**Kick-off memo: tube cutting machine**

Steel fabricators and furniture makers among our customers still saw, drill and notch tube on three machines. They want one fibre laser tube cutting machine that does holes, notches, mitres and lengths in a single pass. We plan 200 a year.

**Work**
- Stock tube 6 m long, up to 130 kg: round from 20 to 200 mm, and square or rectangular with a diagonal up to 200 mm.
- Finished parts up to 2 m long must come off onto the machine's own table. Slag and short rings are collected.
- Rapid feed at least 70 m/min; tube rotation at least 70 rpm.
- Features within 0.1 mm of their place along and around the tube.

**Place**
- Floor space 12 x 2.5 m with the doors closed; height 3 m.
- Under 4.5 t complete, for customers' 5 t cranes.
- Two shifts a day among spatter, fume and metal dust. Operators will set tubes down on the machine's flanks.

**Given interfaces**
- A 3 kW laser source at 1,070 nm, whose fibre ends in a water-cooled QBH plug. Source, chiller and fume collector stand apart; the collector takes a 200 mm pipe.
- Supply 400 V, 50 Hz; shop air at 6 bar.

**Safety**
- IEC 60825-1; Class 1 in operation is wanted. Opening a guard to the beam must stop beam and axes.

**Cost**
- Works cost at most EUR 45,000, without source, chiller and collector.

**Our shop**
- We are steel fabricators with our own machine shop. The largest mill takes a workpiece 9 m long. There is no budget for casting patterns or press tools.

---

**What the work demands**

The brief's heaviest tube weighs 130 x 9.81 = 1,275 N; the program reckons with 150 kg. The thinnest barely carries itself: a 20 x 1.5 steel tube held only at its ends over 6 m sags about 140 mm. Accuracy therefore has to be made close to a support.

**Decisions**

1. **Move the tube, not the head.** A head travelling along a tube held at both ends would have to chase that sag. Here a rear chuck on a carriage pushes and turns the tube. A fixed front chuck guides it, and the nozzle stands 175 mm beyond that chuck's face. A third chuck beyond the cut would save most of the uncut tail, but it adds about 350 kg, another large bearing and another servo axis. I leave it out to save cost, though neither version is priced yet.

2. **A bed of sawn square tube.** Two 160 x 160 x 8 beams carry the rails, with legs at most 1,840 mm apart.
   - Carriage (estimated 330 kg) and tube put about 2,260 N on each beam. Taken as simply supported, it bends FL³/48EI = 0.08 mm.
   - A 100 x 100 x 5 beam would bend 0.5 mm.
   - A box bed of 25 mm plate would weigh 1,880 kg in two 600 mm side walls alone, against 820 kg for our four long beams. With a top and a floor of the same plate it would exceed the 4.5 t limit.

3. **Mill after welding.** The welded bed is stress-relieved. Then the seats of rails, rack, front chuck and portal, and the limit flags, are milled on it. The bed is 8.1 m long and fits the 9 m mill. The whole machine would not, so the unloading table is a separate frame, held by two shoulder screws.

4. **Rack feed.** A 35 mm ball screw 7 m long whirls below 200 rpm; with a 40 mm lead it would need 1,750 rpm for 70 m/min. A helical rack has no such limit. The 3 kW servo turns 2,000 rpm through 5:1, and the pinion advances 200 mm a turn: 80 m/min. At 0.8 g, 460 kg needs 3,610 N; the drive peaks at 6,550 N.

5. **Four jaws in two independent pairs.** A 120 x 60 section needs one pair at 120 and the other at 60, which a three-jaw centring chuck can't give. Both chucks close to 17 mm and open to 226 mm.
   - *Front:* the bore is 230 mm. Rollers let the tube slide while it is held. Two 63 mm cylinders a pair turn a ring gear, which moves the jaws through double pinions and racks. The force is 810 N a jaw at 6 bar.
   - *Rear:* serrated jaws. Each pair has a 100 N m air actuator on a pinion of 32 mm radius: 100 / 0.032 / 2 = 1,560 N a jaw.

6. **Air while turning.** If air reached the front chuck only at standstill, a leak would loosen the tube during a cut. An air ring with three PTFE seals on the 300 mm hub feeds it all the time; the seals run at 1.3 m/s at 80 rpm. A pilot check valve keeps the jaws shut if the supply fails.

7. **Adjustable gear meshes.** Each of the four reducers sits in an eccentric bush with 0.35 mm throw, turned to set its mesh. The chuck gears have 0.05 mm of backlash. On the rear gear's 202.5 mm radius that becomes 0.025 mm at the surface of a 200 mm tube.

8. **Supports that choose their groove and get out of the way.** Fixed rollers would block the carriage, and exchanged rollers cost the operator time. Each cast nylon wheel has eleven grooves, from 20 to 220 mm, and a worm motor indexes it. An air cylinder drops it 280 mm, to 20 mm under the carriage plate.
   - If one wheel takes the whole tube, the cylinder's 1,870 N leaves 595 N for wheel and fork.
   - The wheel stands 200 mm beside the cylinder. Two 30 mm rods share the tube's 255 N m, at about 48 N/mm². In lifting, their 123 mm bushes add some 2 x 255 / 0.123 x 0.1 = 415 N of friction. That leaves 180 N, but wheel, rods, piston and worm motor alone weigh over 200 N, so a larger cylinder is needed before release.

9. **A light cross slide.** The saddle is 25 mm aluminium plate. The head travels 250 mm across and 300 mm in height. One millimetre above a 20 mm tube the height axis stands at -194 of its -200 mm.

10. **Covers for dust and for tubes.** A 4 mm steel angle, stiffened by a 30 x 40 tube, roofs each feed rail and is meant to take a tube set down on it. Bellows and a steel tray cover the head's ways. Brushes close the rear chuck's slots.

11. **A sloping table.** The deck falls 16 degrees, so round parts roll to its front edge when the two outfeed wheels drop; sections may need a push. Rings and slag fall through a 335 x 260 mm hole into a cart; a 200 mm ring has 25 mm to spare a side, as the hole lies on the slope.

**How it is made, at 200 a year**

- Frames: sawn hollow section and cut plate, welded, S235. Columns and end legs are drilled alike for front and rear.
- Hood, covers, cabinet: laser-cut and bent sheet, mostly 2 mm, so no press tools are needed.
- Chuck faceplates, back plate and rear spindle: turned and milled C45.
- Chuck gears, slides and racks: 42CrMo4, nitrided, with fits ground afterwards.
- Saddle, head slide, nut housing: milled aluminium, anodised.
- Bought: size 30 rails on all three linear axes, racks, crossed roller bearings, servos, one reducer size for four axes, cylinders, actuators, cutting head, switchgear.

**Order of assembly**

1. Weld, relieve and mill the bed; stand it on its feet.
2. Drop in the three infeed supports, built on the bench.
3. Fit drag chain, rails, racks and carriage.
4. Build both chucks aside and set them on dowels. The front slides go in after the faceplate, so that they can be timed in the open.
5. Fit the portal on its dowels, then saddle, height axis and head.
6. Fit cabinet, valves, hood front and console.
7. Dock the table; fit the bed and carriage covers.
8. Close the hood; roll in the carts.

**Check against the brief**

The model still lacks the changes that this table calls for before release: the longer jaws, the supports' larger cylinders, the deck's stop bar and flap, and the cover, apron, door and seal for Class 1.

| Target | Verdict |
|---|---|
| Round 20 to 200 mm, sections to 200 mm diagonal | Met for sides of 17 mm or more: jaws 17 to 226 mm, bore 230 mm. Flatter sections can't be gripped; both chucks need longer jaws for them before release |
| 6 m, 130 kg | Length met: about 6.5 m free between carriage and hood. To lift 130 kg on one wheel, the supports need larger cylinders before release. Grip on heavy tubes allows only 0.4 g and is to be tested, see below |
| 2 m parts on the table | Length met: the table reaches 2.4 m past the nozzle. But the slag hole ends 320 mm past it, so parts under about 640 mm can tip into the cart: the hole needs a flap that shuts for them. Its front edge has no stop, so a rack must stand there for round parts. Without it up to 43 kg (130 x 2/6) rolls onto someone's feet: the deck needs a stop bar along that edge before release, tested with such a part. The thickest parts must then be taken off one at a time, or the second lies over the outfeed wheels |
| Slag and rings collected | Met for rings up to about 300 mm long |
| 70 m/min, 70 rpm | Met: 80 m/min and 80 rpm |
| Features within 0.1 mm | To be tested, once the reducers' play and the rack's pitch error are summed with the chuck gears' 0.025 mm |
| 12 x 2.5 m | Met: 10.82 m with the stop button, 2.25 m |
| 3 m high | Met: 2.69 m with the head fully raised |
| Under 4.5 t | Met: about 3.45 t |
| Guards stop beam and axes | To be tested: coded switches on window and side panel open the safety loop |
| Tubes set down on the flanks | To be tested |
| Two shifts among spatter, fume and dust | To be tested |
| Given interfaces | Met: QBH socket, 200 mm fume pipe, 400 V supply, 6 bar air |
| Class 1 | **Missed:** the outlet, the gap between deck and hood front, the slag cart's bay and, round thin tubes, the front chuck's bore are open, so the area needs a barrier and laser goggles. A light-tight cover over the table, an apron under the hood front, a door behind the slag cart and a light seal round the tube at the infeed must close them before release, with any door in the safety loop; they add weight and cost, and Class 1 must then be measured |
| EUR 45,000 | Not costed: parts and shop hours must be priced before release. Two chucks, the sawn frame, the common reducer and bent sheet serve it |

**Weak spots still open**

- The last 880 mm of each tube stays uncut, because the front chuck is fixed and the carriage has no nose to enter it. That is 15% of a 6 m tube: the buyer must be asked whether it may stay, or the carriage needs such a nose.
- At 0.8 g a 130 kg tube pulls 1,020 N, and sliding on the locked nylon wheels adds up to 130 x 9.81 x 0.25 = 320 N. With friction of 0.17 the rear jaws hold only about 1,060 N. All tubes over 100 kg must therefore be fed at 0.4 g, which takes up to 830 N. If oiled tubes, or those of 100 kg, slip in the test, the rear chuck needs stronger actuators.
- The grooves step by 20 mm. A round tube between two sizes lies up to 10 mm low until the jaws lift it.

design.py (build123d, millimetres) builds the pieces and their assembly, and ends with product, the parts list, where each made piece names the folder of its shop programs. Part 1 of 10:

FILE: design.py
"""Fibre laser tube cutting machine with two air chucks, for tubes of 20 to 220 mm."""

import math
from collections import namedtuple
from contextlib import contextmanager

from build123d import *


# A set of like screws: their heads face `way` and bear on the work at `points`.
Screws = namedtuple("Screws", "kind d length way points")
CAP, BUTTON, SUNK, TAPPING = "Cap screw", "Button screw", "Countersunk screw", "Tapping screw"
UP, DOWN, RIGHT, LEFT, BACK, FRONT = (0, 0, 1), (0, 0, -1), (1, 0, 0), (-1, 0, 0), (0, 1, 0), (0, -1, 0)


def both(half, middle=0):
    return (middle - half, middle + half)


def row(count, pitch, middle=0):
    return [middle + pitch * (k - (count - 1) / 2) for k in range(count)]


def grid(xs, ys, zs=0):
    xs, ys, zs = [v if isinstance(v, (list, tuple)) else [v] for v in (xs, ys, zs)]
    return [(x, y, z) for x in xs for y in ys for z in zs]


def turned(x, y, angle):
    c, s = math.cos(math.radians(angle)), math.sin(math.radians(angle))
    return (x * c - y * s, x * s + y * c)


def circle(diameter, count, z=0, start=0):
    return [(*turned(diameter / 2, 0, start + 360 * k / count), z) for k in range(count)]


def square(side, z=0):
    return grid(both(side / 2), both(side / 2), z)


def facing(way, *points):
    """Places at the points, each with its z along the way."""
    return [Plane(point, z_dir=way).location for point in points]


def meshed(direction, teeth, pinion_teeth):
    """The turn of a pinion that stands in this direction from a wheel with a tooth on +x."""
    return direction + 180 + (180 + direction * teeth) / pinion_teeth


# ---- Main sizes
LENGTH, WIDTH = 10776, 2247
AXIS_Z = 1190  # the tube's axis, over y = 0
STATION_X = 8175  # the front chuck's face: the datum of portal, hood and table
STATION = Pos(STATION_X, 0, 0)
TUBE_D, TUBE_LEAST, TUBE_WALL, TUBE_X = 220, 20, 3, (985, 8260)
TUBE_KG, CUT_GAP = 150, 1  # the heaviest tube; the nozzle over the cut
Y_RANGE, X_RANGE, Z_RANGE = (-15, 6485), (-125, 125), (-200, 100)
SHEET = 2
LONG_BEND, SOFT_BEND = 6, 10  # inside radii on long panels; elsewhere one thickness
ALONG_X = Plane.YZ.location  # a piece's z along x, its y up
ALONG_Y = Plane((0, 0, 0), LEFT, BACK).location  # a piece's z along y, its y up
FLIP = Rot(180, 0, 0)

# ---- Standard parts
G_EIGHTH, G_QUARTER, G_HALF = 9.73, 13.16, 20.96  # ISO 228
ST, ST_PILOT, ST_HEAD = 4.8, 4, (9.1, 4)  # ISO 7049, for joints in walls of 2
GLAND_D = 20  # cable gland M20 x 1.5
PITCH = {4: 0.7, ST: 1.6, 5: 0.8, 6: 1, 8: 1.25, 10: 1.5, 12: 1.75, 16: 2, GLAND_D: 1.5, 30: 3.5, G_EIGHTH: 0.907, G_QUARTER: 1.337, G_HALF: 1.814}
CLEARANCE = {4: 4.5, ST: 5.5, 5: 5.5, 6: 6.6, 8: 9, 10: 11, 12: 13.5, 16: 17.5}
COVER_SLOT = 8  # for the M5 screws of the long covers
COUNTERBORE = {4: 8, ST: 10, 5: 10, 6: 11, 8: 14, 10: 18, 12: 20}
CAP_HEAD = {4: 7, 5: 8.5, 6: 10, 8: 13, 10: 16, 12: 18, 16: 24}  # ISO 4762
BUTTON_HEAD = {4: (7.6, 2.2), 5: (9.5, 2.75), 6: (10.5, 3.3)}  # ISO 7380
SUNK_HEAD = {8: 17.92}  # ISO 10642
HUB_KEYWAY = {6: 2.8, 10: 3.3}  # DIN 6885: its depth, by the key's width
KEY_PLAY = 0.03  # an h9 key in a hub's JS9 keyway
RAIL_W, RAIL_H, RAIL_WAIST, RAIL_PITCH, RAIL_GRIP = 28, 26, 20.5, 80, 14  # profile rail 30
BLOCK_H, BLOCK_W, BLOCK_L, BLOCK_HOLES = 45, 60, 97.4, 40  # square block 30
RACK_SIDE, RACK_ADDENDUM, RACK_HOLE, RACK_PITCH, RACK_GRIP = 24, 2, 13, 125, 17  # helical rack, module 2
PINION_R, PINION_TURN, PINION_W = 31.83, 200, 36  # 30 helical teeth: 200 mm a turn
REDUCER_SPIGOT, REDUCER_CIRCLE, REDUCER_D, REDUCER_L, REDUCER_RATIO = 110, 130, 112, 128, 5  # planetary square 115
REDUCER_SHAFT, REDUCER_REACH, REDUCER_KEY = 32, 65, 10
ECCENTRIC_D, ECCENTRIC_COLLAR, ECCENTRIC_THROW = 116, (118, 2), 0.35  # each reducer sits in an eccentric bush, turned to set the mesh
ECCENTRIC_NOSE, NOTCHES, NOTCH = 4, 6, (6, 3)  # it stands out of its wall, with notches for a spanner
REDUCER_SCREWS = Screws(CAP, 8, 25, DOWN, circle(REDUCER_CIRCLE, 4, -10, 45))
Flange = namedtuple("Flange", "side circle hole spigot lip thick shaft reach sockets")
SERVO_130, SERVO_60 = Flange(130, 145, 9, 110, 6, 12, 24, 55, (23, 17)), Flange(60, 70, 5.5, 50, 3, 7.5, 14, 30, (17, 12))
SERVOS = {"Large servo": (SERVO_130, 208), "Middle servo": (SERVO_130, 180), "Small servo": (SERVO_130, 140), "Z servo": (SERVO_60, 136)}
SERVO_SCREWS = Screws(CAP, 8, 25, DOWN, circle(SERVO_130.circle, 4, -REDUCER_L - SERVO_130.thick, 45))
BUFFER_D, BUFFER_H, BUFFER_STUD, STOP_T, STOP_AXIS = 40, 30, Screws(CAP, 8, 20, UP, [(0, 0, 0)]), 50, 76
Guard = namedtuple("Guard", "half reach depth")  # inside, from a pinion's axis to the walls and toward the mesh
FEED_GUARD, CHUCK_GUARD, GUARD_FLANGE = Guard(60, 26, 44), Guard(62, 53, 38), 28
BACKLASH = {2: 0.1, 3: 0.025}  # off each tooth's thickness, by the module
TIGHT, KEYED_TIGHT = 0.04, 0.02  # interference of pressed bushes and spigots, and of keyed hubs and bearings
PIN_M6, PIN_UNDER = {12: 0.012}, 0.02  # m6 dowels over their size, and the reamed holes that grip pins under it
DOWEL_D, DOWEL_L, DOWEL_DEPTH = 12, 40, 15  # they locate both chucks and the portal
DOWEL_SEAT = DOWEL_D - PIN_UNDER
STUD_PITCH, STUD_RELIEF, FLATS_L = 1.5, (2.3, 3), 12  # turned studs: their relief, off the diameter and wide
NIPPLE_D, NIPPLE_STUD, NIPPLE_SEAT, GREASE_WAY = 6, 5.5, 9, 5  # grease nipples DIN 71412
BUTTON_HOLE = 22.3  # 22 hole
BOND_GAP = 0.02  # for retaining compound, where a press would load a reducer's bearings
RUNNING, SLIP = 0.05, 0.03  # off the shaft, in running and in locating fits
OIL_LINE, CHUCK_HOSE, WATER_HOSE, LIFT_HOSE, GAS_HOSE, MAIN_HOSE = 4, 6, 6, 8, 10, 12
ELBOW_H, ELBOW_L = 14, 21  # a push-in elbow: its hose's axis over the seat, and its mouth from the stud
ELBOW_MOUTH = facing(RIGHT, (ELBOW_L, 0, ELBOW_H))[0]
METERS, METER_PITCH, METER_H = (5, 6), 16, 48  # the metering valves of the head's oil distributors, and of the carriage's
METER_INLET = facing(FRONT, (0, -22, 10))[0]
METER_OUTLETS, Y_METER_OUTLETS = [facing(UP, *grid(row(count, METER_PITCH), 0, METER_H)) for count in METERS]
METER_SCREWS, Y_METER_SCREWS = [Screws(CAP, 5, 30, UP, grid(both(count * METER_PITCH / 2 + 6), 0, 20)) for count in METERS]
BRUSH_THREAD, FELT_D, FELT_BITE = 10, 8, 1  # an oil brush; the tips of a chuck's gear press so far into its felt
BRUSH_OFF, GEAR_BRUSH_OFF = 4.5, FELT_D / 2 - FELT_BITE  # its axis from the rack's pitch line, and from a gear's tips
SENSOR_D, SENSOR_L, SENSOR_NOSE, SENSOR_GAP = 12, 60, 4, 2  # sensor M12
SENSOR_FREE = 8  # IEC 60947-5-2: a non-flush sensor stands twice its range out of the steel round it
LONG_SENSOR_L, SENSOR_TAIL = 100, 18  # the Z axis's, which is flush; each one's plain end
SENSOR_NUT, TIE_MOUNT_H, MOUNT_STUD = SENSOR_FREE + 25, 6, Screws(CAP, 6, 8, UP, [(0, 0, 0)])
BLOCK_NIPPLE = facing(RIGHT, (BLOCK_L / 2 + 12, 0, 35))[0]

# ---- Bed
BED_X, BED_Y, BED_TOP, PAD_T = (150, 8155), 445, 865, 20
BEAM, LOWER_BEAM, LEG, END_LEG, CROSS = (160, 160, 8), (100, 100, 5), (140, 140, 6), (260, 140, 6), (100, 200, 5)
PAD_TOP, BEAM_Z, LEG_TOP = BED_TOP + PAD_T, BED_TOP - BEAM[1] / 2, BED_TOP - BEAM[1]
LEG_X, END_LEG_X, END_FOOT = (220, 1800, 3640, 5480, 6770), BED_X[1] - END_LEG[0] / 2, 75
LEG_IN, LEG_OUT = both(LEG[1] / 2, BED_Y)
BEAM_IN, BEAM_OUT = both(BEAM[0] / 2, BED_Y)
FOOT_Z, FOOT_T, FOOT_RIM, FOOT_STUD, FOOT_NUT, CAP_T = 138, 30, 8, 30, 15, 8  # the feet have studs M30
LEG_Z = FOOT_Z + FOOT_T
LOWER_TOP = 377
CROSS_TOP = LOWER_TOP + CROSS[1]
CARRIAGE_X = 732
Y_RAIL, Y_RAIL_Y, Y_MIDDLE = 3540, 470, CARRIAGE_X + sum(Y_RANGE) / 2  # two lengths butt on each side, and outreach the buffers' stroke
Y_RACK, Y_RACKS, LAST_RACK, Y_RACK_X, Y_RACK_Y, RACK_SEAT_H = 2000, 3, 625, 465, 374, 27  # x: where the first one starts
RACK_SEAT_L = Y_RACKS * Y_RACK + LAST_RACK
END_TIE_X, CHUCK_BEAM_X = BED_X[0] + BEAM[0] / 2 + 10, STATION_X - 270
Chain = namedtuple("Chain", "width height radius link")
Y_CHAIN, HEAD_CHAIN, CHAIN_WALL = Chain(145, 50, 125, 56), Chain(95, 50, 125, 56), 7.5
CHAIN_END_T, CHAIN_END_GAP, CHAIN_END_HOLE, CHAIN_END_COMB = 6, 1, 15, Pos(-38, 0, -21) * FLIP  # the bracket on a chain's moving end
Y_CHAIN_Y, Y_CHAIN_RUNS = -280, (3304, 84)
Y_CHAIN_AT = Pos(490, Y_CHAIN_Y, CROSS_TOP + SHEET + Y_CHAIN.radius + Y_CHAIN.height / 2) * Rot(0, 0, 180)
TROUGH_X = (180, 3880)
TROUGH = [(-82, 60), (-82, 0), (82, 0), (82, 60)]
TROUGH_AT = Pos(TROUGH_X[0], Y_CHAIN_Y, CROSS_TOP)
GLIDE_X, GLIDE_W, GLIDE_H, GLIDE_RAMP = (3950, 7150), 170, 30, (100, 15)  # beyond the fixed end the chain's upper run glides in a second trough
GLIDE_DROP = 12  # its floor lies so far under the bracket of the chain's moving end
GLIDE_AT = Pos(GLIDE_X[0], Y_CHAIN_Y, CROSS_TOP + 2 * Y_CHAIN.radius - GLIDE_DROP)
Y_FLAG, Y_FLAG_Y = (120, 20, PAD_T + BLOCK_H - SENSOR_FREE - SENSOR_GAP), -391  # their tops are milled with the rail pads
Y_CREEP = 80  # the sensor meets the flags so far before the buffers; from rapid, the drive brakes to a creep within 62

# ---- Bed covers; sections in (y, z), on the far side
PANEL_X0, PANEL_L, PANEL_GAP, PANEL_T, SKIRT_Z = 180, 2480, 4, 1.5, 228
PANEL_X = [PANEL_X0 + PANEL_L * (k + 0.5) for k in range(3)]
POST_W, POST_TAIL, POST_T, POST_HOLE, POST_INSET = 160, 84, 5, 16, 50  # the end posts stand in from the panels' ends
POST_OUT, BAND_Y, BAND_Z, BAND_W, BAND_T = BEAM_OUT + POST_T, 564, (922, 987), 140, 4
SPINE = (BAND_Y - BAND_T - POST_OUT, 40, 2)  # a hollow section in the rail cover's corner takes its twist when a tube is set down on it
SPINE_AT = Pos(0, POST_OUT + SPINE[0] / 2, BAND_Z[1] - BAND_T - SPINE[1] / 2)
PANEL_Y, PANEL_LAP_Y = POST_OUT + PANEL_T, BAND_Y - BAND_T - 0.5
PANEL = [(PANEL_Y - 16, SKIRT_Z), (PANEL_Y, SKIRT_Z), (PANEL_Y, 855), (PANEL_LAP_Y, BAND_Z[0]), (PANEL_LAP_Y, BAND_Z[0] + 18)]
BAND_AT = Pos(0, BAND_Y, BAND_Z[1]) * FLIP
POST_SIDE = [(POST_TAIL / 2, SKIRT_Z + 15, 6), (POST_TAIL / 2, LEG_TOP - 25, 20), (POST_W / 2, LEG_TOP + 15, 6), (POST_W / 2, BAND_Z[1] - BAND_T, 2)]  # in (x, z)
PANEL_HOLES, BAND_L = both(PANEL_L / 2 - POST_HOLE), len(PANEL_X) * PANEL_L
POSTS_X = sorted(both(PANEL_L / 2) + both(BAND_L / 2 - POST_INSET))  # from the cover's middle
PANEL_ROW, BAND_ROW = 280, 954  # a panel's top is tucked behind the band
PANEL_SCREWS = Screws(BUTTON, 5, 8, BACK, grid(PANEL_HOLES, PANEL_Y, PANEL_ROW))
BAND_SCREWS, SPINE_HOLE = Screws(SUNK, 8, 40, BACK, grid(POSTS_X, BAND_Y, BAND_ROW)), 10.5
END_X, END_Y, END_TOP, END_REACH, END_LOW = BED_X[0] - CAP_T - SHEET, BAND_Y + 1, 1090, 368, 215
END_COVER = [(END_REACH, BAND_Z[1] + 5), (END_REACH, END_TOP), (0, END_TOP), (0, 925), (END_X, 745), (END_X, END_LOW)]  # in (x, z)
END_SCREWS = Screws(BUTTON, 6, 10, LEFT, grid(END_X, both(45, -BED_Y) + both(45, BED_Y), BEAM_Z - 55))
END_BUTTON_AT = Plane((0, -300, 1010), FRONT, LEFT).location  # the emergency stop at the loading end

# ---- Tube supports; x from the wheel's axle
INFEED_X, OUTFEED_X = row(3, 1867, 4269), (9210, 10233)
OUTFEED_LIFTS = dict(enumerate(OUTFEED_X, len(INFEED_X) + 1))
WHEEL_D, WHEEL_W, WHEEL_BOSS, CHEEK_D = 300, 250, (50, 1), 276
AXLE_D, AXLE_BUSH, AXLE_FLANGE, AXLE_HOLE = 18, (20, 8), (26, 1), 30
WHEEL_Z, WHEEL_INDEX = AXIS_Z - WHEEL_D / 2, 180
GROOVE_STEPS = [(d + 2, 90 + WHEEL_INDEX * (TUBE_D - d) / (TUBE_D - TUBE_LEAST)) for d in range(TUBE_D, 0, -TUBE_LEAST)]  # the groove narrows with the tube
OUTFEED_READY = {f"wheel {k}": -WHEEL_INDEX for k in OUTFEED_LIFTS}
GROOVE_AXIS = Pos(WHEEL_D / 2 + 1, 0) * ALONG_Y
WORM_L, WORM_CENTRES, WORM_SPIGOT, WORM_CIRCLE = 78, 40, (60, 2.5), 75  # worm box 040
WORM_COLLAR, STEPPER_Y, ENCODER_L = (40, 12), (-145, -50), 15  # the clamp collar of its hollow shaft; its motor, and the absolute encoder on that
LIFT_X, LIFT_STROKE, LIFT_Z, LIFT_PLATE_T, STAND_T = -200, 280, 628, 15, 8
STAND = [(-LEG_IN + 15, LOWER_TOP), (-280, LOWER_TOP), (-150, LIFT_Z - STAND_T), (150, LIFT_Z - STAND_T), (280, LOWER_TOP), (LEG_IN - 15, LOWER_TOP)]
CYLINDER_L, CYLINDER_NOSE, CYLINDER_HOLES = 121 + LIFT_STROKE, 37, 56.5  # ISO 15552, bore 63
ROD_D, ROD_L, ROD_Y, BUSH_D = 30, 430, 95, 45
CROSSHEAD_T, CHEEK_Y, CHEEK_T = 20, WHEEL_W / 2 + 1.5, 12
LIFT_AT = Pos(LIFT_X, 0, LIFT_Z)
CROSSHEAD_AT = LIFT_AT * Pos(0, 0, CYLINDER_NOSE + LIFT_STROKE)
WORM_AT = Pos(0, 0, CHEEK_T - WORM_SPIGOT[1])  # on the drive cheek
AXLE_Z = (-CHEEK_Y - AXLE_BUSH[1], CHEEK_Y + WORM_AT.position.Z + WORM_L + WORM_COLLAR[1])
AXLE_KEY, AXLE_KEY_SEAT, AXLE_KEY_Z = (6, 6, 110), AXLE_D / 2 - 3.5, CHEEK_Y + 14.5  # one key, in worm box and wheel
WHEEL_KEYWAY, WHEEL_KEYWAY_FLOOR = AXLE_D / 2 + HUB_KEYWAY[AXLE_KEY[0]], AXLE_KEY_Z - AXLE_KEY[2] / 2 - 1  # milled from the driven side, with a round end
AXLE_PULLER = Screws(CAP, 6, 12, UP, [(0, 0, AXLE_Z[1])])  # with the collar slack the axle is drawn by this thread, and the wheel lifts out
WHEEL_AT = Pos(0, 0, WHEEL_Z) * ALONG_Y
PLUG_WELD, CHEEK_PLUGS = 9, grid(both(16, -LIFT_X), CROSSHEAD_AT.position.Z + CROSSHEAD_T / 2 - WHEEL_Z)
LIFT_SCREWS = Screws(CAP, 8, 25, UP, grid(-56, both(55), LIFT_PLATE_T) + grid(56, 0, LIFT_PLATE_T))  # two on the side that the load lifts
CYLINDER_SCREWS = Screws(CAP, 8, 30, UP, square(CYLINDER_HOLES, LIFT_PLATE_T))
BUSH_SCREWS = Screws(CAP, 6, 20, UP, circle(60, 2, 10))
ROD_SCREWS = Screws(CAP, 10, 40, UP, grid(0, both(ROD_Y), CROSSHEAD_T))
WORM_SCREWS = Screws(BUTTON, 6, 16, DOWN, circle(WORM_CIRCLE, 4, WORM_SPIGOT[1] - 8, 45))  # sunk in the cheek's inner face
WORM_SOCKET = facing(FRONT, (WORM_CENTRES, STEPPER_Y[0] - ENCODER_L - 12, WORM_L / 2))[0]
LIFT_PORTS = grid(0, 37.5, (20 - CYLINDER_L, -20))  # to raise, and to lower
LIFT_MOUTHS = facing(LEFT, *[(-ELBOW_L, y + ELBOW_H, z) for _, y, z in LIFT_PORTS])
LIFT_SWITCH = facing(UP, (12, 38, 100 - CYLINDER_L))[0]
LIFT_CLIP = (-43, 0, -190)  # the lines to the cylinder's foot are taped to its barrel

# ---- Carriage; from the middle of its plate's underside
CARRIAGE_AT = Pos(CARRIAGE_X, 0, PAD_TOP + BLOCK_H)
CARRIAGE_L, CARRIAGE_W, CARRIAGE_T = 640, 1020, 25
DATUM_Y, DATUM_LIP = Y_RAIL_Y + BLOCK_W / 2, 5  # the rear blocks lie against a lip
CARRIAGE_AXIS = AXIS_Z - PAD_TOP - BLOCK_H
Y_BLOCKS = [Pos(p) * Rot(0, 0, 180 * (p[0] > 0)) for p in grid(both(220), both(Y_RAIL_Y), -BLOCK_H)]  # their oil nipples face each other
DUST_WINDOW, CABLE_WINDOW = ((170, 285), both(180)), ((-135, -35), both(35, Y_CHAIN_Y))
DRAWER_X, DRAWER_W, DRAWER_H, DRAWER_FRONT = (174, CARRIAGE_L / 2 + 2 * SHEET), 390, 25, 48  # it lies over the window, and takes what falls from the tube's end
DRAWER_SCREW = Screws(BUTTON, 4, 8, RIGHT, [(DRAWER_X[1], 0, CARRIAGE_T + DRAWER_FRONT - 10)])
CHAIN_SPACER = (30, 130, 44)
Y_SENSOR_AT, Y_METER_AT, BRUSH_AT = Pos(120, Y_FLAG_Y, -SENSOR_FREE), Pos(-53, 215, CARRIAGE_T), Pos(-10, Y_RACK_Y - BRUSH_OFF, CARRIAGE_T)
OIL_HOLES, OIL_HOLE_D, BRUSH_MOUTH = grid(both(138), both(409)), 16, Pos(0, 0, 18)
CARRIAGE_MOUNTS = {name: Pos(x, y, CARRIAGE_T) * Rot(0, 0, turn) for name, x, y, turn in (
    ("riser", -160, Y_CHAIN_Y, 0), ("near", -260, -55, 90), ("far", -260, 90, 90), ("air", -110, -392, 0), ("oil 1", -40, 20, 90), ("oil 2", -20, -325, 90))}
Y_DRIVE_AT = Pos(-190, Y_RACK_Y - PINION_R, CARRIAGE_T) * FLIP * Rot(0, 0, -90)
FEED_GUARD_AT = Y_DRIVE_AT * Pos(0, 0, CARRIAGE_T)
Y_STOPS = [Pos(CARRIAGE_X + end + s * (CARRIAGE_L / 2 + BUFFER_H), 0, BED_TOP) * Rot(0, 0, 90 + 90 * s) for end, s in zip(Y_RANGE, (-1, 1))]
COVER_Y, COVER_TOP, COVER_LOW, BUMPER, BUMPER_Y = 472, 480, 162, (40, 100, 2), 462
COVER_SIDE = [(COVER_Y - 28, COVER_LOW), (COVER_Y, COVER_LOW), (COVER_Y, 402), (408, COVER_TOP)]
COVER = COVER_SIDE + [(-y, z) for y, z in COVER_SIDE[::-1]]
BUMPER_SCREWS = Screws(TAPPING, ST, 9.5, UP, grid(both(250), BUMPER_Y - 6, COVER_LOW + SHEET))
COVER_SCREWS = Screws(BUTTON, 6, 16, RIGHT, grid(CARRIAGE_L / 2 + SHEET, both(370), CARRIAGE_T / 2))
COVER_FRONT_AT = Pos(CARRIAGE_L / 2, 0, 0) * ALONG_X
GAUGE_AT, REGULATORS_AT, GAUGE_HOLE, REGULATOR_HOLE = (-320, 320), grid(both(35, -320), 237), 63, 30
REGULATOR_PORTS = facing(FRONT, (0, -20, -35)) + facing(BACK, (0, 20, -35))  # in, out
REGULATOR_MOUTHS = facing(DOWN, *grid(0, both(20 + ELBOW_H), -35 - ELBOW_L))
GAUGE_BACK, GAUGE_TEE = -26, -59
GAUGE_MOUTHS = facing(LEFT, (-ELBOW_L, 0, GAUGE_TEE)) + facing(DOWN, (0, 0, GAUGE_TEE - ELBOW_L))
GAUGE_SOCKET = facing(DOWN, (-8, -21, GAUGE_BACK - 12))[0]  # its contact tells the control that the rear jaws grip

# ---- Both chucks; z along the tube from the keepers' face, x along a jaw
GRIP_R, JAW_RANGE = TUBE_D / 2, ((TUBE_LEAST - TUBE_D) / 2 - 1.5, 3)  # the jaws close to 17 and open to 226
KEEPER_T, FACE_BACK, SLOT_FLOOR, SLIDE_PLAY, JAW_SEAT, JAW_SHANK = 8, -43, -28, 0.05, 1, 28
JAW_MODULE, DRIVE_MODULE, DRIVE_TEETH, DRIVE_W = 2, 3, 36, 25
PULLER_THREAD, PULLER_HOLES = 8, grid(0, both(35))  # in a drive pinion
QUARTERS = [Rot(0, 0, 90 * k) for k in range(4)]
FOOT_PLATE_T, GUSSET_T, SPACER_D = 25, 15, 30
RECESS, REDUCER_RECESS = 5, 160  # bearing and reducer seat in recesses, bored after welding
EYE_Z = (FACE_BACK - KEEPER_T) / 2  # each faceplate's rim and each wall's top is tapped for an eye bolt

# ---- Rear chuck
REAR_AT = Pos(TUBE_X[0] - 5, 0, AXIS_Z) * ALONG_X
REAR_D, REAR_TEETH, REAR_GEAR_Z, REAR_WALL_Z = 410, 135, (-102, -77), (-137, -107)
REAR_BEARING = (115, 178, 240, 28)  # bore, roller circle, outside, width
REAR_TAIL = REAR_WALL_Z[0] - REAR_BEARING[3] - 5
REAR_DRIVE_AT = Pos(-DRIVE_MODULE * (REAR_TEETH + DRIVE_TEETH) / 2, 0, REAR_WALL_Z[0])
REAR_SLOT, REAR_NECK, REAR_SLIDE_X, REAR_BOSS_X, REAR_BOSS_W, REAR_BOSS_R = 40, 24, (17, 91), (44, 80), 16, 7
REAR_WINDOW = [GRIP_R + travel + end for travel, end in zip(JAW_RANGE, REAR_BOSS_X)]
REAR_FIXTURE = circle(240, 4, 0, 45)
REAR_WALL_EDGE, REAR_WALL_TOP = -345, 145
REAR_WALL_EYE = Screws(CAP, 12, 20, BACK, [(-60, REAR_WALL_TOP, sum(REAR_WALL_Z) / 2)])
REAR_RIM_EYE, REAR_EYE_TURN = Screws(CAP, 12, 20, RIGHT, [(REAR_D / 2, 0, EYE_Z)]), Rot(0, 0, 45)
REAR_BRUSH_AT = Rot(0, 0, -58) * Pos(DRIVE_MODULE * (REAR_TEETH + 2) / 2 + GEAR_BRUSH_OFF, 0, REAR_WALL_Z[0] - RECESS) * FLIP
REAR_NIPPLE, JOURNAL_FEED = (130, 20, 0), (3, -84)  # over each slide; the cross holes that take grease to the pinions' journals
CHUCK_GUARD_AT = REAR_DRIVE_AT * Pos(0, 0, REAR_WALL_Z[1] - REAR_WALL_Z[0])
HOUSING_MOUNTS = {f"housing {name}": Plane((x, y, sum(REAR_WALL_Z) / 2), UP, way).location for name, x, y, way in (
    ("top", -290, REAR_WALL_TOP, BACK), ("edge", REAR_WALL_EDGE, -100, LEFT))}
REAR_JAW_H, JAW_NOSE, JAW_LEAD, RACK_SPAN = 60, 5, (6, 30), (-124, 10)  # the lead-in: its depth and angle
SERRATIONS, SERRATION, SERRATION_R = row(14, 3, 28), 0.6, 2  # the grooves meet in sharp crests
CENTRE_TEETH, RACK_T, RACK_Z = 32, 14, (-59, -75)  # the racks of the two pairs lie one behind the other
CENTRE_R, CENTRE_TOP = JAW_MODULE * CENTRE_TEETH / 2, SLOT_FLOOR - 1
RACK_BACK = CENTRE_R + 16
REAR_FLANGE, REAR_PILOT, LIGHTENING_D, REAR_NOSE = 160, 80, 70, RACK_Z[1] - 0.2
ACTUATOR_L, ACTUATOR_W, ACTUATOR_H = 280, 140, 80
CENTRE_JOURNALS, CENTRE_SHAFTS, SHAFT_GRIP, THRUST_COLLAR = (20, 32), (18, 30), 60, (40, 1.8)
CENTRE_SHOULDERS = (RACK_Z[0] - 70, REAR_TAIL + 2)
ACTUATOR_PORTS = [half * facing(BACK, (ACTUATOR_W / 2 + ELBOW_H, ACTUATOR_W / 2, -20))[0] for half in QUARTERS[::2]]  # to close, and to open
ACTUATOR_MOUTHS = [half * facing(DOWN, (*[ACTUATOR_W / 2 + ELBOW_H] * 2, -20 - ELBOW_L))[0] for half in QUARTERS[::2]]
ACTUATOR_AT = [Pos(0, 0, REAR_TAIL - ACTUATOR_H) * Rot(0, 0, 90), Pos(0, 0, REAR_TAIL)]
ACTUATOR_SCREWS = Screws(CAP, 8, 80, DOWN, grid(both(38), both(20), -66))
UNION_AT = Pos(0, 0, REAR_TAIL - 2 * ACTUATOR_H)
UNION_L, STAY_T, UNION_DOWEL, UNION_DOWELS = 90, 3, 6, both(40)
UNION_PORTS = grid(0, 30, (-54, -32))
UNION_INLETS = facing(LEFT, *[(-ELBOW_L, y + ELBOW_H, z) for _, y, z in UNION_PORTS])
UNION_OUTLETS = [quarter * Rot(0, 0, 45) * facing(RIGHT, (64, 0, -7))[0] for quarter in QUARTERS]
UNION_SCREWS = Screws(CAP, 8, 25, DOWN, grid(both(38), both(20), -14))
UNION_STAY_SCREWS = Screws(CAP, 6, 12, DOWN, grid(both(14), 0, -UNION_L - STAY_T))
UNION_FOOT_SCREWS = Screws(CAP, 6, 12, BACK, grid(both(14), CARRIAGE_T - CARRIAGE_AXIS + STAY_T, -UNION_L - 30))
REAR_FOOT_AT = Pos(REAR_AT.position.X - 165, -60, PAD_TOP + BLOCK_H + CARRIAGE_T)
REAR_FOOT = ((-70, 61), both(292))
REAR_FOOT_SCREWS = Screws(CAP, 12, 45, UP, grid((-42, 2), (-190, 260), FOOT_PLATE_T))
REAR_DOWELS = grid(-20, (-272, 150))
REAR_BEARING_SCREWS = Screws(CAP, 8, 35, DOWN, circle(217, 8, REAR_WALL_Z[0] - 19, 22.5))
REAR_GEAR_SCREWS = Screws(CAP, 8, 65, UP, circle(139, 8, REAR_GEAR_Z[1] - 10, 22.5))
REAR_POSTS, REAR_POST_L = square(2 * (RACK_BACK + SLIDE_PLAY) + SPACER_D), FACE_BACK - REAR_GEAR_Z[1]  # they also hold the racks in mesh
POST_SPIGOT, POST_SEAT = (20, 4), 4.5  # spigots locate them in gear and faceplate
REAR_POST_SCREWS = Screws(CAP, 10, 80, UP, [(x, y, FACE_BACK + 23) for x, y, _ in REAR_POSTS])
KEEPER_TIP, GUN_HOLE = (0.25, 24.5), 16  # the keepers close the middle, but for the grease gun's way
SLOT_BRUSH_X, SLOT_BRUSH_Y = (20, GRIP_R), (-17, 28, 31, 48)  # across a slot: the bristles' tips and root, and the edges of the holder's flange
SLOT_BRUSH_Z, SLOT_BRUSH_T = (1.5, 2.1), 0.8  # the bristles; the flange, under a keeper's inner screw
REAR_KEEPER_SCREWS = Screws(BUTTON, 6, 20, UP, [(40, 40, SLOT_BRUSH_T), (175, 34, 0), (34, 175, 0)])
REAR_JAW_SCREWS = Screws(CAP, 8, 30, UP, grid((47, 78), 0, 18))
RACK_SCREWS = Screws(CAP, 6, 20, DOWN, grid((53, 71), 0, 7))

# ---- Front chuck
FRONT_AT = STATION * Pos(0, 0, AXIS_Z) * ALONG_X
DRUM_D, CHUCK_BORE, FRONT_TEETH = 680, 230, 180
MOUTH_D, MOUTH_ANGLE = 246, 20  # a cone leads the tube into the bore
MOUTH_L = (MOUTH_D - CHUCK_BORE) / 2 / math.tan(math.radians(MOUTH_ANGLE))
FRONT_D = DRUM_D - 2 * SHEET - 0.5
FRONT_WALL_Z, FRONT_GEAR_Z, BACK_PLATE_Z = (-240, -205), (-200, -172), (-172, -157)
FRONT_BEARING = (250, 315, 380, 40)
FRONT_DRIVE_ANGLE = 45
FRONT_DRIVE_AT = Pos(*turned(DRIVE_MODULE * (FRONT_TEETH + DRIVE_TEETH) / 2, 0, FRONT_DRIVE_ANGLE), FRONT_WALL_Z[0])
MESH_TURNS = {"Y": 0, "W2": 0, "W1": FRONT_DRIVE_ANGLE + 180, "X": -90}  # where each pinion meshes, round its reducer's axis
FRONT_BRUSH_AT = Rot(0, 0, 75) * Pos(DRIVE_MODULE * (FRONT_TEETH + 2) / 2 + GEAR_BRUSH_OFF, 0, FRONT_WALL_Z[0] - RECESS) * FLIP
FRONT_WALL_TOP = 318
FRONT_WALL_EYE = Screws(CAP, 16, 27, BACK, [(20, FRONT_WALL_TOP, sum(FRONT_WALL_Z) / 2)])
FRONT_RIM_EYE, FRONT_EYE_TURN, EYE_HOLE = Screws(CAP, 12, 20, RIGHT, [(FRONT_D / 2, 0, EYE_Z)]), Rot(0, 0, 60), 32
FRONT_FOOT_SIDE = [(-70, -330, 6), (190, -330, 6), (190, -225, 6), (75, -225, 12)]  # its toes reach past the chuck's centre of mass, beside the drum
FRONT_FOOT = FRONT_FOOT_SIDE + [(x, -y, r) for x, y, r in FRONT_FOOT_SIDE[::-1]]
FRONT_FOOT_SCREWS, FRONT_DOWELS = Screws(CAP, 12, 40, UP, grid((-48, 0), both(300), FOOT_PLATE_T)), grid(-48, both(120))
HUB_D, BARREL_D, RING_SEAT_D = 300, 256, 250
AIR_RING_D, AIR_RING_Z, SEAL_Z, SEAL = 330, (-236, -180), row(3, 21, -208), (311, 4.2)
GLIDE_RING, SEAL_CORD = (304.8, 3.8), 3.53  # a PTFE ring runs on the hub, pressed by an O-ring that is squeezed 12%
SEAL_LEAD_L, SEAL_LEAD_ANGLE = 6, 15  # ISO 3601-2: the cone on which the hub enters the seals
SEAL_LEAD_D = HUB_D - 2 * SEAL_LEAD_L * math.tan(math.radians(SEAL_LEAD_ANGLE))
AIR_GROOVES, AIR_CHANNEL, AIR_GAP = row(2, 21, -208), 8, 0.4  # one channel closes the jaws, the other opens them
AIR_FLANGE, AIR_TURNS, AIR_RISER_R = 380, both(10, 90), 160
AIR_PORTS = [Rot(0, 0, turn) * Plane((AIR_FLANGE / 2 - 1, 0, (FRONT_WALL_Z[1] + AIR_RING_Z[1]) / 2), DOWN, RIGHT).location for turn in AIR_TURNS]
LOCK_TURN, FEED_R, FEED_D, FEED_SEAL, PLUG_THREAD = 35, 140, 5, (7, 1.5), (6, 9)
FEED_TURNS, FEED_SEAT = both(5, LOCK_TURN), (FEED_SEAL[0] + 2 * FEED_SEAL[1], 1.15)
FEEDS = [turned(FEED_R, 0, turn) for turn in FEED_TURNS]
LOCK_AT, LOCK_X, LOCK_W, LOCK_H = Rot(0, 0, LOCK_TURN) * Pos(0, 0, BACK_PLATE_Z[1]), (131, 252), 44, 20
LOCK_SCREWS = Screws(CAP, 5, 30, UP, grid((152, 205), 0, LOCK_H))
LOCK_MOUTHS = [facing(way, *grid((240, 222), way[1] * (LOCK_W / 2 + 6), LOCK_H / 2)) for way in (FRONT, BACK)]
SPINDLE_Z, GEAR_BORE, GEAR_RIB = (FRONT_WALL_Z[0] - 12, FACE_BACK + 8), 440, (420, 3)
RING_TEETH, RING_T, RING_Z, RING_PIN_R, RING_PIN_ANGLE, CLAMP_PIN = 192, 16, (-59.1, -75.2), 168, 102.5, 16
RING_PIN_D, RING_PIN_FLATS, RING_PIN_JOURNAL, RING_STUD = 26, 22, 20, RING_T - 0.5
RING_SLOT = (17, RING_PIN_D + 2)  # degrees each way, and width
RING_NIPPLE, NIPPLE_HOLE, FRONT_NIPPLE = (*turned(132, 0, 45), -KEEPER_T), 20, (230, 38, 0)  # for the rings; over each jaw's wheel and slide
RING_RECESS, RING_NOTCH, SEAT_LEAD = (272, 1.5), 6, 1.5  # grease runs round the recess, and through the notches along the seat
RING_NOTCHES = circle(RING_SEAT_D - 2, 6)
SMALL_TEETH, LARGE_TEETH, WHEEL_SEAT_D, JOURNAL_D, JOURNAL_BUSH, PILOT_D, JAW_KEY = 20, 40, 20, 22, 28, 12, (6, 6, 16)
JAW_KEY_SEAT, JAW_WHEEL_Z = WHEEL_SEAT_D / 2 - 3.5, (SLOT_FLOOR + 0.2, -KEEPER_T - 0.2)
PINION_STEPS = ((30, FACE_BACK - 0.1), (JOURNAL_D - SLIP, JAW_WHEEL_Z[0]), (WHEEL_SEAT_D + KEYED_TIGHT, -KEEPER_T - 0.5),
    (PILOT_D - RUNNING, -1))  # collar, f7 journal, wheel seat and pilot, each to its end
SMALL_Z = [(z + 1, z + RING_T - 1) for z in RING_Z]
FRONT_SLOT, FRONT_NECK, FRONT_SLIDE_X = 54, 30, (35, 217)
FRONT_BOSS_X, FRONT_BOSS_W, FRONT_BOSS_H, FRONT_BOSS_R = (140, 170), 16, 6, 5  # under each slide
FRONT_WINDOW = [GRIP_R + travel + end for travel, end in zip(JAW_RANGE, FRONT_BOSS_X)]  # the pocket whose ends stop it, before the pistons bottom
FRONT_WINDOW_W, FRONT_WINDOW_FLOOR = FRONT_BOSS_W + 2, SLOT_FLOOR - FRONT_BOSS_H - 0.5
LARGE_R, WHEEL_POCKET = JAW_MODULE * LARGE_TEETH / 2, JAW_MODULE * (LARGE_TEETH + 4)
DOUBLE_Y = FRONT_SLOT / 2 - JAW_MODULE + LARGE_R  # the double pinion, between ring gear and rack
DOUBLE_X = math.sqrt((JAW_MODULE * (RING_TEETH + SMALL_TEETH) / 2) ** 2 - DOUBLE_Y**2)
DOUBLE_TURN = meshed(math.degrees(math.atan2(DOUBLE_Y, DOUBLE_X)), RING_TEETH, SMALL_TEETH)
RING_PIN, CLAMP_PIVOT = turned(RING_PIN_R, 0, RING_PIN_ANGLE), turned(RING_PIN_R, -192, 110)
PIVOT_L, PIVOT_COLLAR, PIVOT_END, CLAMP_W = 80, 24, 14.9, 75.5
PIVOTS = [quarter * Pos(*CLAMP_PIVOT) for quarter in QUARTERS]
CLAMP_PORTS = [(33, -CLAMP_W / 2, 12), (116, -CLAMP_W / 2, -12)]  # to close, and to open
CLAMP_MOUTHS = [facing(way, *[(x + way[0] * ELBOW_L, y - ELBOW_H, z) for x, y, z in CLAMP_PORTS]) for way in (LEFT, RIGHT)]
CLAMP_Z = BACK_PLATE_Z[1] + PIVOT_L / 2
RING_PIN_SHOULDER = CLAMP_Z + 9.5  # over the rod's eye
CLAMP_HEADING = Rot(0, 0, math.degrees(math.atan2(RING_PIN[1] - CLAMP_PIVOT[1], RING_PIN[0] - CLAMP_PIVOT[0])))
ROLLER_D, ROLLER_L, ROLLER_Z, ROLLER_PIN, FORK_W, FORK_H, NEEDLE = 32, 110, (19, 55), 12, 136, 26, (18, 12.03, 12)
NEEDLE_SEAT = NEEDLE[0] - 0.015  # N6, for needle bearings HK1212 on an h6 pin
FRONT_BEARING_SCREWS = Screws(CAP, 10, 45, DOWN, circle(356, 8, FRONT_WALL_Z[0] - 29, 22.5))
SPINDLE_SCREWS = Screws(CAP, 10, 45, DOWN, circle(276, 8, FRONT_WALL_Z[0] - 29, LOCK_TURN + 22.5))
AIR_RING_SCREWS = Screws(CAP, 6, 30, UP, circle(356, 4, AIR_RING_Z[1] - 7))
BACK_PLATE_SCREWS = Screws(CAP, 8, 20, UP, circle(279, 6, BACK_PLATE_Z[1] - 8.5, LOCK_TURN + 30))
FRONT_GEAR_SCREWS = Screws(CAP, 8, 30, DOWN, circle(480, 6, FRONT_GEAR_Z[0] + 9, 15))
FRONT_POSTS, FRONT_POST_L, POST_THREAD = circle(610, 4, 0, 45), FACE_BACK - BACK_PLATE_Z[1], 24
POST_STUD, POST_FLATS = (20, 14), 27
FRONT_POST_SCREWS = Screws(CAP, 10, 40, UP, [(x, y, FACE_BACK + 23) for x, y, _ in FRONT_POSTS])
FRONT_KEEPER_SCREWS = Screws(BUTTON, 6, 20, UP, [(150, 42, 0), (305, 42, 0), (42, 150, 0), (42, 305, 0)])  # their heads lie beyond the open rollers
FRONT_JAW_SCREWS = Screws(CAP, 8, 30, UP, grid((100, 155), 0, 18))
DRUM_SCREW, DRUM_TURNS = Screws(BUTTON, 5, 12, RIGHT, [(DRUM_D / 2, 0, -25)]), [Rot(0, 0, 30 + 90 * k) for k in range(4)]

# ---- Portal and head; x from the front chuck's face
COLUMN, COLUMN_X, COLUMN_FOOT = (140, 140, 8), -250, (240, 156, 20)
COLUMN_Z, COLUMN_FACE, PORTAL_TOP = PAD_TOP + COLUMN_FOOT[2], COLUMN_X + COLUMN[0] / 2, 1950
SLING_D, SLING_Z = 30, PORTAL_TOP - COLUMN_Z - 80
COLUMN_SCREWS, COLUMN_DOWELS = Screws(CAP, 16, 35, UP, grid(both(98), both(38), COLUMN_FOOT[2])), grid(98, 0)
CROSSBEAM, CROSSBEAM_Y = (160, 250, 8), (-525, 670)
CROSSBEAM_FACE, CROSSBEAM_Z = COLUMN_FACE + CROSSBEAM[0], PORTAL_TOP - CROSSBEAM[1] / 2
CROSSBEAM_AT = Pos(COLUMN_FACE + CROSSBEAM[0] / 2, CROSSBEAM_Y[0], CROSSBEAM_Z)
SADDLE_X, SADDLE_Y, SADDLE_T, CHANNEL_FLOOR = (-125, 250), (-275, 305), 25, 20
X_PAD_T, X_PAD_LIP, X_RAIL, X_RACK, X_SPAN, X_MIDDLE = 15, 4, 700, 375, 180, sum(SADDLE_X) / 2
X_SEAT = both((X_SPAN + RAIL_W) / 2 + 1, 1)  # between the pad's lips
X_PAD_AT = Pos(CROSSBEAM_FACE + X_PAD_T, X_MIDDLE, CROSSBEAM_Z) * ALONG_X
SADDLE_AT = Pos(CROSSBEAM_FACE + X_PAD_T + BLOCK_H, 0, CROSSBEAM_Z) * ALONG_X  # saddle and slide: x across, y up, z to the outlet
X_PINION = (185, 0)
X_BLOCKS = [Pos(p) * Rot(0, 0, 180 * (p[0] > 0)) for p in grid((-75, X_PINION[0]), both(X_SPAN / 2), -BLOCK_H)]
X_DRIVE_AT = Pos(*X_PINION, SADDLE_T) * Rot(0, 180, 0)
X_RACK_AT = Pos(X_PINION[0] - X_MIDDLE, X_PINION[1] - PINION_R) * Rot(0, 0, 180)
X_BUFFER_H, X_BUFFER_AT, X_STOP = 40, Pos(0, 0, 18) * ALONG_X, (15, 100, 100)
BELLOWS_L, BELLOWS_FOLDS, BELLOWS_DEPTH, BELLOWS_T, END_FRAME_T = X_RANGE[1] + X_BUFFER_H, 12, 15, 1, 1.5  # 33 long when shut, 300 when open
BELLOWS_Y, BELLOWS_Z = (X_SPAN + RAIL_W) / 2 + 0.5, (X_PAD_LIP + 1 - BLOCK_H, RAIL_H + 0.5 - BLOCK_H)  # inside
SADDLE_EDGES = [Pos(x, 0) * Rot(0, 0, turn) for x, turn in zip(SADDLE_X, (180, 0))]  # x points away from the saddle
X_STOPS = [edge * Pos(BELLOWS_L, 0) * QUARTERS[2] for edge in SADDLE_EDGES]
BELLOWS_SCREWS = Screws(BUTTON, 5, 10, RIGHT, grid(END_FRAME_T, both(36), SADDLE_T / 2))
PINION_BRUSH_X, PINION_BRUSH_Z, PINION_BRUSH_MOUTH = 115, 27, facing(FRONT, (0, -19, 10))[0]
PINION_BRUSH_AT = Plane((PINION_BRUSH_X, X_PINION[1], 0), RIGHT, DOWN).location
Z_RAIL, Z_SPAN, SLIDE_W, SLIDE_T, Z_LEAD = 560, 150, 220, 20, 10
SHIELD_X, SHIELD_Y, SHIELD_GAP = SLIDE_W / 2 + 2 * SHEET, (-330, 250), 2
SHIELD_SCREWS = Screws(BUTTON, 5, 10, UP, grid(both(SHIELD_X - 13), (-250, 205), SADDLE_T + SHEET))
SLIDE_OIL_HOLES, SLIDE_OIL_HOLE_D, NUT_MOUTH = grid(both(Z_SPAN / 2), -105), 14, facing(FRONT, (33, -45, 10))[0]
CHANNEL_W = Z_SPAN - RAIL_W - 6
Z_RAILS = [Pos(x, 10, SADDLE_T) * Rot(0, 0, 90) for x in both(Z_SPAN / 2)]
SLIDE_AT = Pos(0, 0, SADDLE_T + BLOCK_H)
Z_BLOCKS = [Pos(p) * Rot(0, 0, math.copysign(90, p[1])) for p in grid(both(Z_SPAN / 2), both(70, 60), -BLOCK_H)]
SUPPORT_AXIS, SCREW_L, SCREW_Y = 25, 390, 155  # BK12 and BF12; the screw's shoulder
SCREW_AT = Pos(0, SCREW_Y, CHANNEL_FLOOR + SUPPORT_AXIS) * Rot(-90, 0, 0)  # z up, y toward the saddle
FREE_END, NUT_SEAT, NUT_BLOCK, COUPLING_Z, MOTOR_PLATE_Z = -SCREW_L - 6, -128, (84, 40), 37, (82, 96)
FIXED_SCREWS = Screws(CAP, 6, 50, FRONT, grid(both(23), -10, (8, 21)))
FREE_SCREWS = Screws(CAP, 6, 50, FRONT, grid(both(23), -10, 0))
NUT_SCREWS = Screws(CAP, 5, 20, UP, [(*turned(19, 0, a), 10) for a in (0, 45, 135, 180, 225, 315)])
NUT_BLOCK_SCREWS = Screws(CAP, 8, 25, FRONT, grid(both(32), -SUPPORT_AXIS - 10, (-10, -30)))
MOTOR_PLATE_SCREWS = Screws(CAP, 6, 30, UP, grid(both(34), SUPPORT_AXIS + 11, MOTOR_PLATE_Z[1]))
Z_SERVO_SCREWS = Screws(CAP, 5, 20, UP, circle(SERVO_60.circle, 4, MOTOR_PLATE_Z[1] + SERVO_60.thick, 45))
STOP_PIN_D, STOP_STUD = 18, 10
Z_STOPS = [Pos(-34, SCREW_Y + NUT_SEAT + end + off, CHANNEL_FLOOR) for end, off in zip(Z_RANGE, (-NUT_BLOCK[1] - STOP_PIN_D / 2, STOP_PIN_D / 2))]
NOZZLE_Z, HEAD_BACK, HEAD_L = 1395, 45, 377.5
HEAD_AT = Pos(0, NOZZLE_Z - CROSSBEAM_Z, SLIDE_T + HEAD_BACK) * Rot(-90, 0, 0)
HEAD_SCREWS = Screws(CAP, 6, 25, FRONT, grid(both(42), HEAD_BACK - 12, (109.3, 169.3)))
CHAIN_TOP, CHAIN_RUNS, MAST_T, MAST_CRANK = 2640, (280, 280), 4, 47.5
LOOP_IN, LOOP_OUT = both(HEAD_CHAIN.height / 2, HEAD_CHAIN.radius)
Z_CHAIN_AT = Pos(0, CHAIN_TOP - CROSSBEAM_Z - LOOP_OUT, LOOP_IN - MAST_CRANK - MAST_T) * Rot(0, 0, 90)
X_CHAIN_AT = Pos(-125, -330, PORTAL_TOP + LOOP_OUT) * Rot(0, 0, -90)
MAST = [(0, 0), (110, 0), (170, MAST_CRANK), (370, MAST_CRANK)]
FIXED_MAST_AT, MOVING_MAST_AT = Pos(0, 140, 0) * Rot(0, 180, 0), Pos(0, 55, SLIDE_T)
MAST_SCREWS = Screws(CAP, 6, 16, UP, grid(0, (18, 58), MAST_T))
CARRIER, CARRIER_AT = [(0, 0), (201, 0), (201, 215)], Pos(-98, 235, 0) * Rot(0, 180, 0)
CARRIER_SHELF, CARRIER_MOUNT = ((-215, 22), (120, CARRIER[2][1])), Plane((-195, CARRIER[1][0] - MAST_T, 165), LEFT, FRONT).location
OIL_MOUNTS = {f"saddle oil {k}": Plane((51, y, 0), BACK, DOWN).location for k, y in enumerate((150, 5), 1)}
MAST_MOUNT, SADDLE_MOUNT = Pos(0, 200, MAST[-1][1] + MAST_T) * Rot(0, 0, -90), Plane((170, 130, SADDLE_T / 2), UP, BACK).location
BEAM_MOUNT = Pos(-125, 340, PORTAL_TOP) * Rot(0, 0, -90)
SLIDE_MOUNTS = {f"{name} line": Pos(x, -150, SLIDE_T) * Rot(0, 0, 90) for name, x in zip(("gas", "gap"), both(56))}
X_METER_AT, Z_METER_AT = Plane((-104, 180, 0), FRONT, DOWN).location, Pos(Z_SPAN / 2, 60, SLIDE_T) * Rot(0, 0, -90)
X_SENSOR_AT = Pos(CROSSBEAM_FACE + 40, X_PINION[0] + X_RANGE[1] + 30, CROSSBEAM_Z + (X_SPAN + BLOCK_W) / 2 + SENSOR_GAP)  # a block passes under it
Z_SENSOR_REACH, SLIDE_EAR = SADDLE_T + BLOCK_H - SENSOR_GAP, (88, 207)  # it stands out past the rail; the slide's ear covers it for the last 15 of the lift
Z_SENSOR_AT, SENSOR_POST = Pos(100, 292, Z_SENSOR_REACH) * FLIP, (30, 4, 62)

HEAD_MOUTHS = {name: Pos(point) for name, point in (("water out", (-40, 0, 341)), ("gas", (-54, -16, 80)), ("focus", (25, -25, 248)), ("gap", (44, -16, 70)))}
FIBRE_PLUG_L, FIBRE_INLET = 90, Pos(0, -32, 62)
FIBRE_OUTLET, HEAD_INLET = facing(FRONT, *grid(40, -ELBOW_L, (18, 275)))  # the water cools the fibre's plug first, and then the head
QBH_NOSE = [(0, -45), (8.5, -45), (9.5, -42), (9.5, -7), (9.1, -6.5), (9.1, -3.5), (9.5, -2), (9.5, 0)]  # with the groove for the socket's sprung ring
BULKHEAD_Z = (925, 1690)
BULKHEAD_SIDE = [(COLUMN_FACE, 480), (COLUMN_FACE, 395), (COLUMN_FACE + 38, 395)]
BULKHEAD = BULKHEAD_SIDE + [(x, -y) for x, y in BULKHEAD_SIDE[::-1]]
BULKHEAD_SCREWS = Screws(BUTTON, 6, 10, RIGHT, grid(COLUMN_FACE + SHEET, both(BED_Y), both(330, 1310)))
TIE_Z, TIE_X, TIE_T = (232, 1021, 1640), (-268, -196), 5  # where the housing is tied to legs and columns
TIE_HOLES = both(18, sum(TIE_X) / 2)
RIB_SCREWS = Screws(CAP, 6, 12, FRONT, grid(TIE_HOLES, -COLUMN[1] / 2 - TIE_T, 28))
STAY_SCREWS = Screws(CAP, 6, 12, BACK, grid(TIE_HOLES, COLUMN[1] / 2 + TIE_T, 28))

# ---- Housing and hood; plans in (x, y), x from the front chuck's face
HOOD_TOP, HOOD_LOW, OUTLET_TOP, POST_LOW = 2303, 1268, 1400, 1175
HOOD_X, HOOD_Y, HOOD_CORNER, HOUSING_Y = (-595, 740), (-750, 690), 61, -600
REAR_IN, SIDE_IN = HOOD_Y[1] - SHEET, HOOD_X[1] - SHEET
WING_TIP, WING_ROOT, WING_NOSE = -995, -240, (-140, -100)
WING_LEAN = WING_NOSE[1] / (WING_TIP - HOUSING_Y)  # x for each mm of y along its outlet face
WING_OUTER = [(WING_NOSE[0] + 3, WING_TIP), (WING_NOSE[1], WING_TIP), (0, HOUSING_Y, SOFT_BEND), (0, -503)]
WING_INNER = [(-538, HOUSING_Y + 38), (-500, HOUSING_Y), (WING_ROOT, HOUSING_Y), (WING_NOSE[0], WING_TIP + SHEET),
    (WING_NOSE[1] - 6, WING_TIP + SHEET)]
WING_FACE = Plane((0, HOUSING_Y, 0), (WING_LEAN, 1, 0), (1, -WING_LEAN, 0)).location  # x along it to the root, y up
CORNER_FACE = Plane((*WING_INNER[1], 0), (1, -1, 0), (-1, -1, 0)).location
CORNER_LINE = sum(WING_INNER[1]) - SHEET * math.sqrt(2)  # x + y on the infeed wall's lap
INFEED_WALL = [(HOOD_X[0], REAR_IN - 6), (HOOD_X[0], CORNER_LINE - HOOD_X[0]), (-520, CORNER_LINE + 520)]
REAR_WALL = [(SIDE_IN - SHEET, HOOD_Y[1]), (HOOD_X[0] - SHEET, HOOD_Y[1]), (HOOD_X[0] - SHEET, BAND_Y + 4)]
FASCIA_X, FASCIA_END = WING_LEAN * (HOOD_Y[0] - HOUSING_Y), HOOD_Y[0] + HOOD_CORNER
SIDE_PANEL_Y, SIDE_PANEL_TOP, SEAM, JAMB = (-660, 624), 1857, 5, 30
FASCIA = [(FASCIA_X + 40 * WING_LEAN, HOOD_Y[0] + 40), (FASCIA_X, HOOD_Y[0]), (SIDE_IN - HOOD_CORNER, HOOD_Y[0]), (SIDE_IN, FASCIA_END),
    (SIDE_IN, SIDE_PANEL_Y[0] + JAMB)]
SIDE_WALL = [(HOOD_X[1], FASCIA_END + 1), (HOOD_X[1], REAR_IN), (HOOD_X[1] - 36, REAR_IN)]
OUTLET_Y = (-519, -368, 354)
OUTLET_POST = [(HOOD_X[1] - 60, OUTLET_Y[2]), (HOOD_X[1], OUTLET_Y[2]), (HOOD_X[1], OUTLET_Y[2] + 40)]
TRIM_Z, TRIM_T = (1830, 1860), 3
TRIM = [(SIDE_IN - 2, FASCIA_END - 2), FASCIA[2], (FASCIA_X + 4, HOOD_Y[0])]
LAP_ROWS = row(3, 450, 1790)
CORNER_SCREWS = Screws(TAPPING, ST, 9.5, UP, grid(-41, row(3, 580, 1650), SHEET))
FASCIA_SCREWS = Screws(TAPPING, ST, 9.5, UP, grid(-126, LAP_ROWS, SHEET))
SIDE_SCREWS = Screws(TAPPING, ST, 9.5, RIGHT, grid(HOOD_X[1], FASCIA_END + 14, LAP_ROWS))
INFEED_SCREWS = Screws(TAPPING, ST, 9.5, LEFT, grid(HOOD_X[0] - SHEET, 620, row(3, 580, 1650)))
ROOF_TABS = {wall: [Pos(point) * Rot(0, 0, turn) for point in grid(x, y, HOOD_TOP)] for wall, x, y, turn in (
    ("wing", -370, HOUSING_Y, 90), ("infeed", HOOD_X[0], both(300), 0), ("rear", -350, HOOD_Y[1], -90), ("fascia", (120, 510), HOOD_Y[0], 90),
    ("side", HOOD_X[1], both(350), 180))}
ROOF_SCREW = Screws(TAPPING, ST, 9.5, UP, [(21, 0, SHEET)])
ROOF_RIB, ROOF_RIB_L, ROOF_RIBS = [(25, -25), (25, 0), (-25, 0), (-25, -25)], 1090, [(-230, 45), (330, -120)]
LOOP_X = (SADDLE_AT * Z_CHAIN_AT).position.X
ROOF_HOLE = (LOOP_OUT + 8, X_RANGE[1] + HEAD_CHAIN.width / 2 + 8)  # from its middle
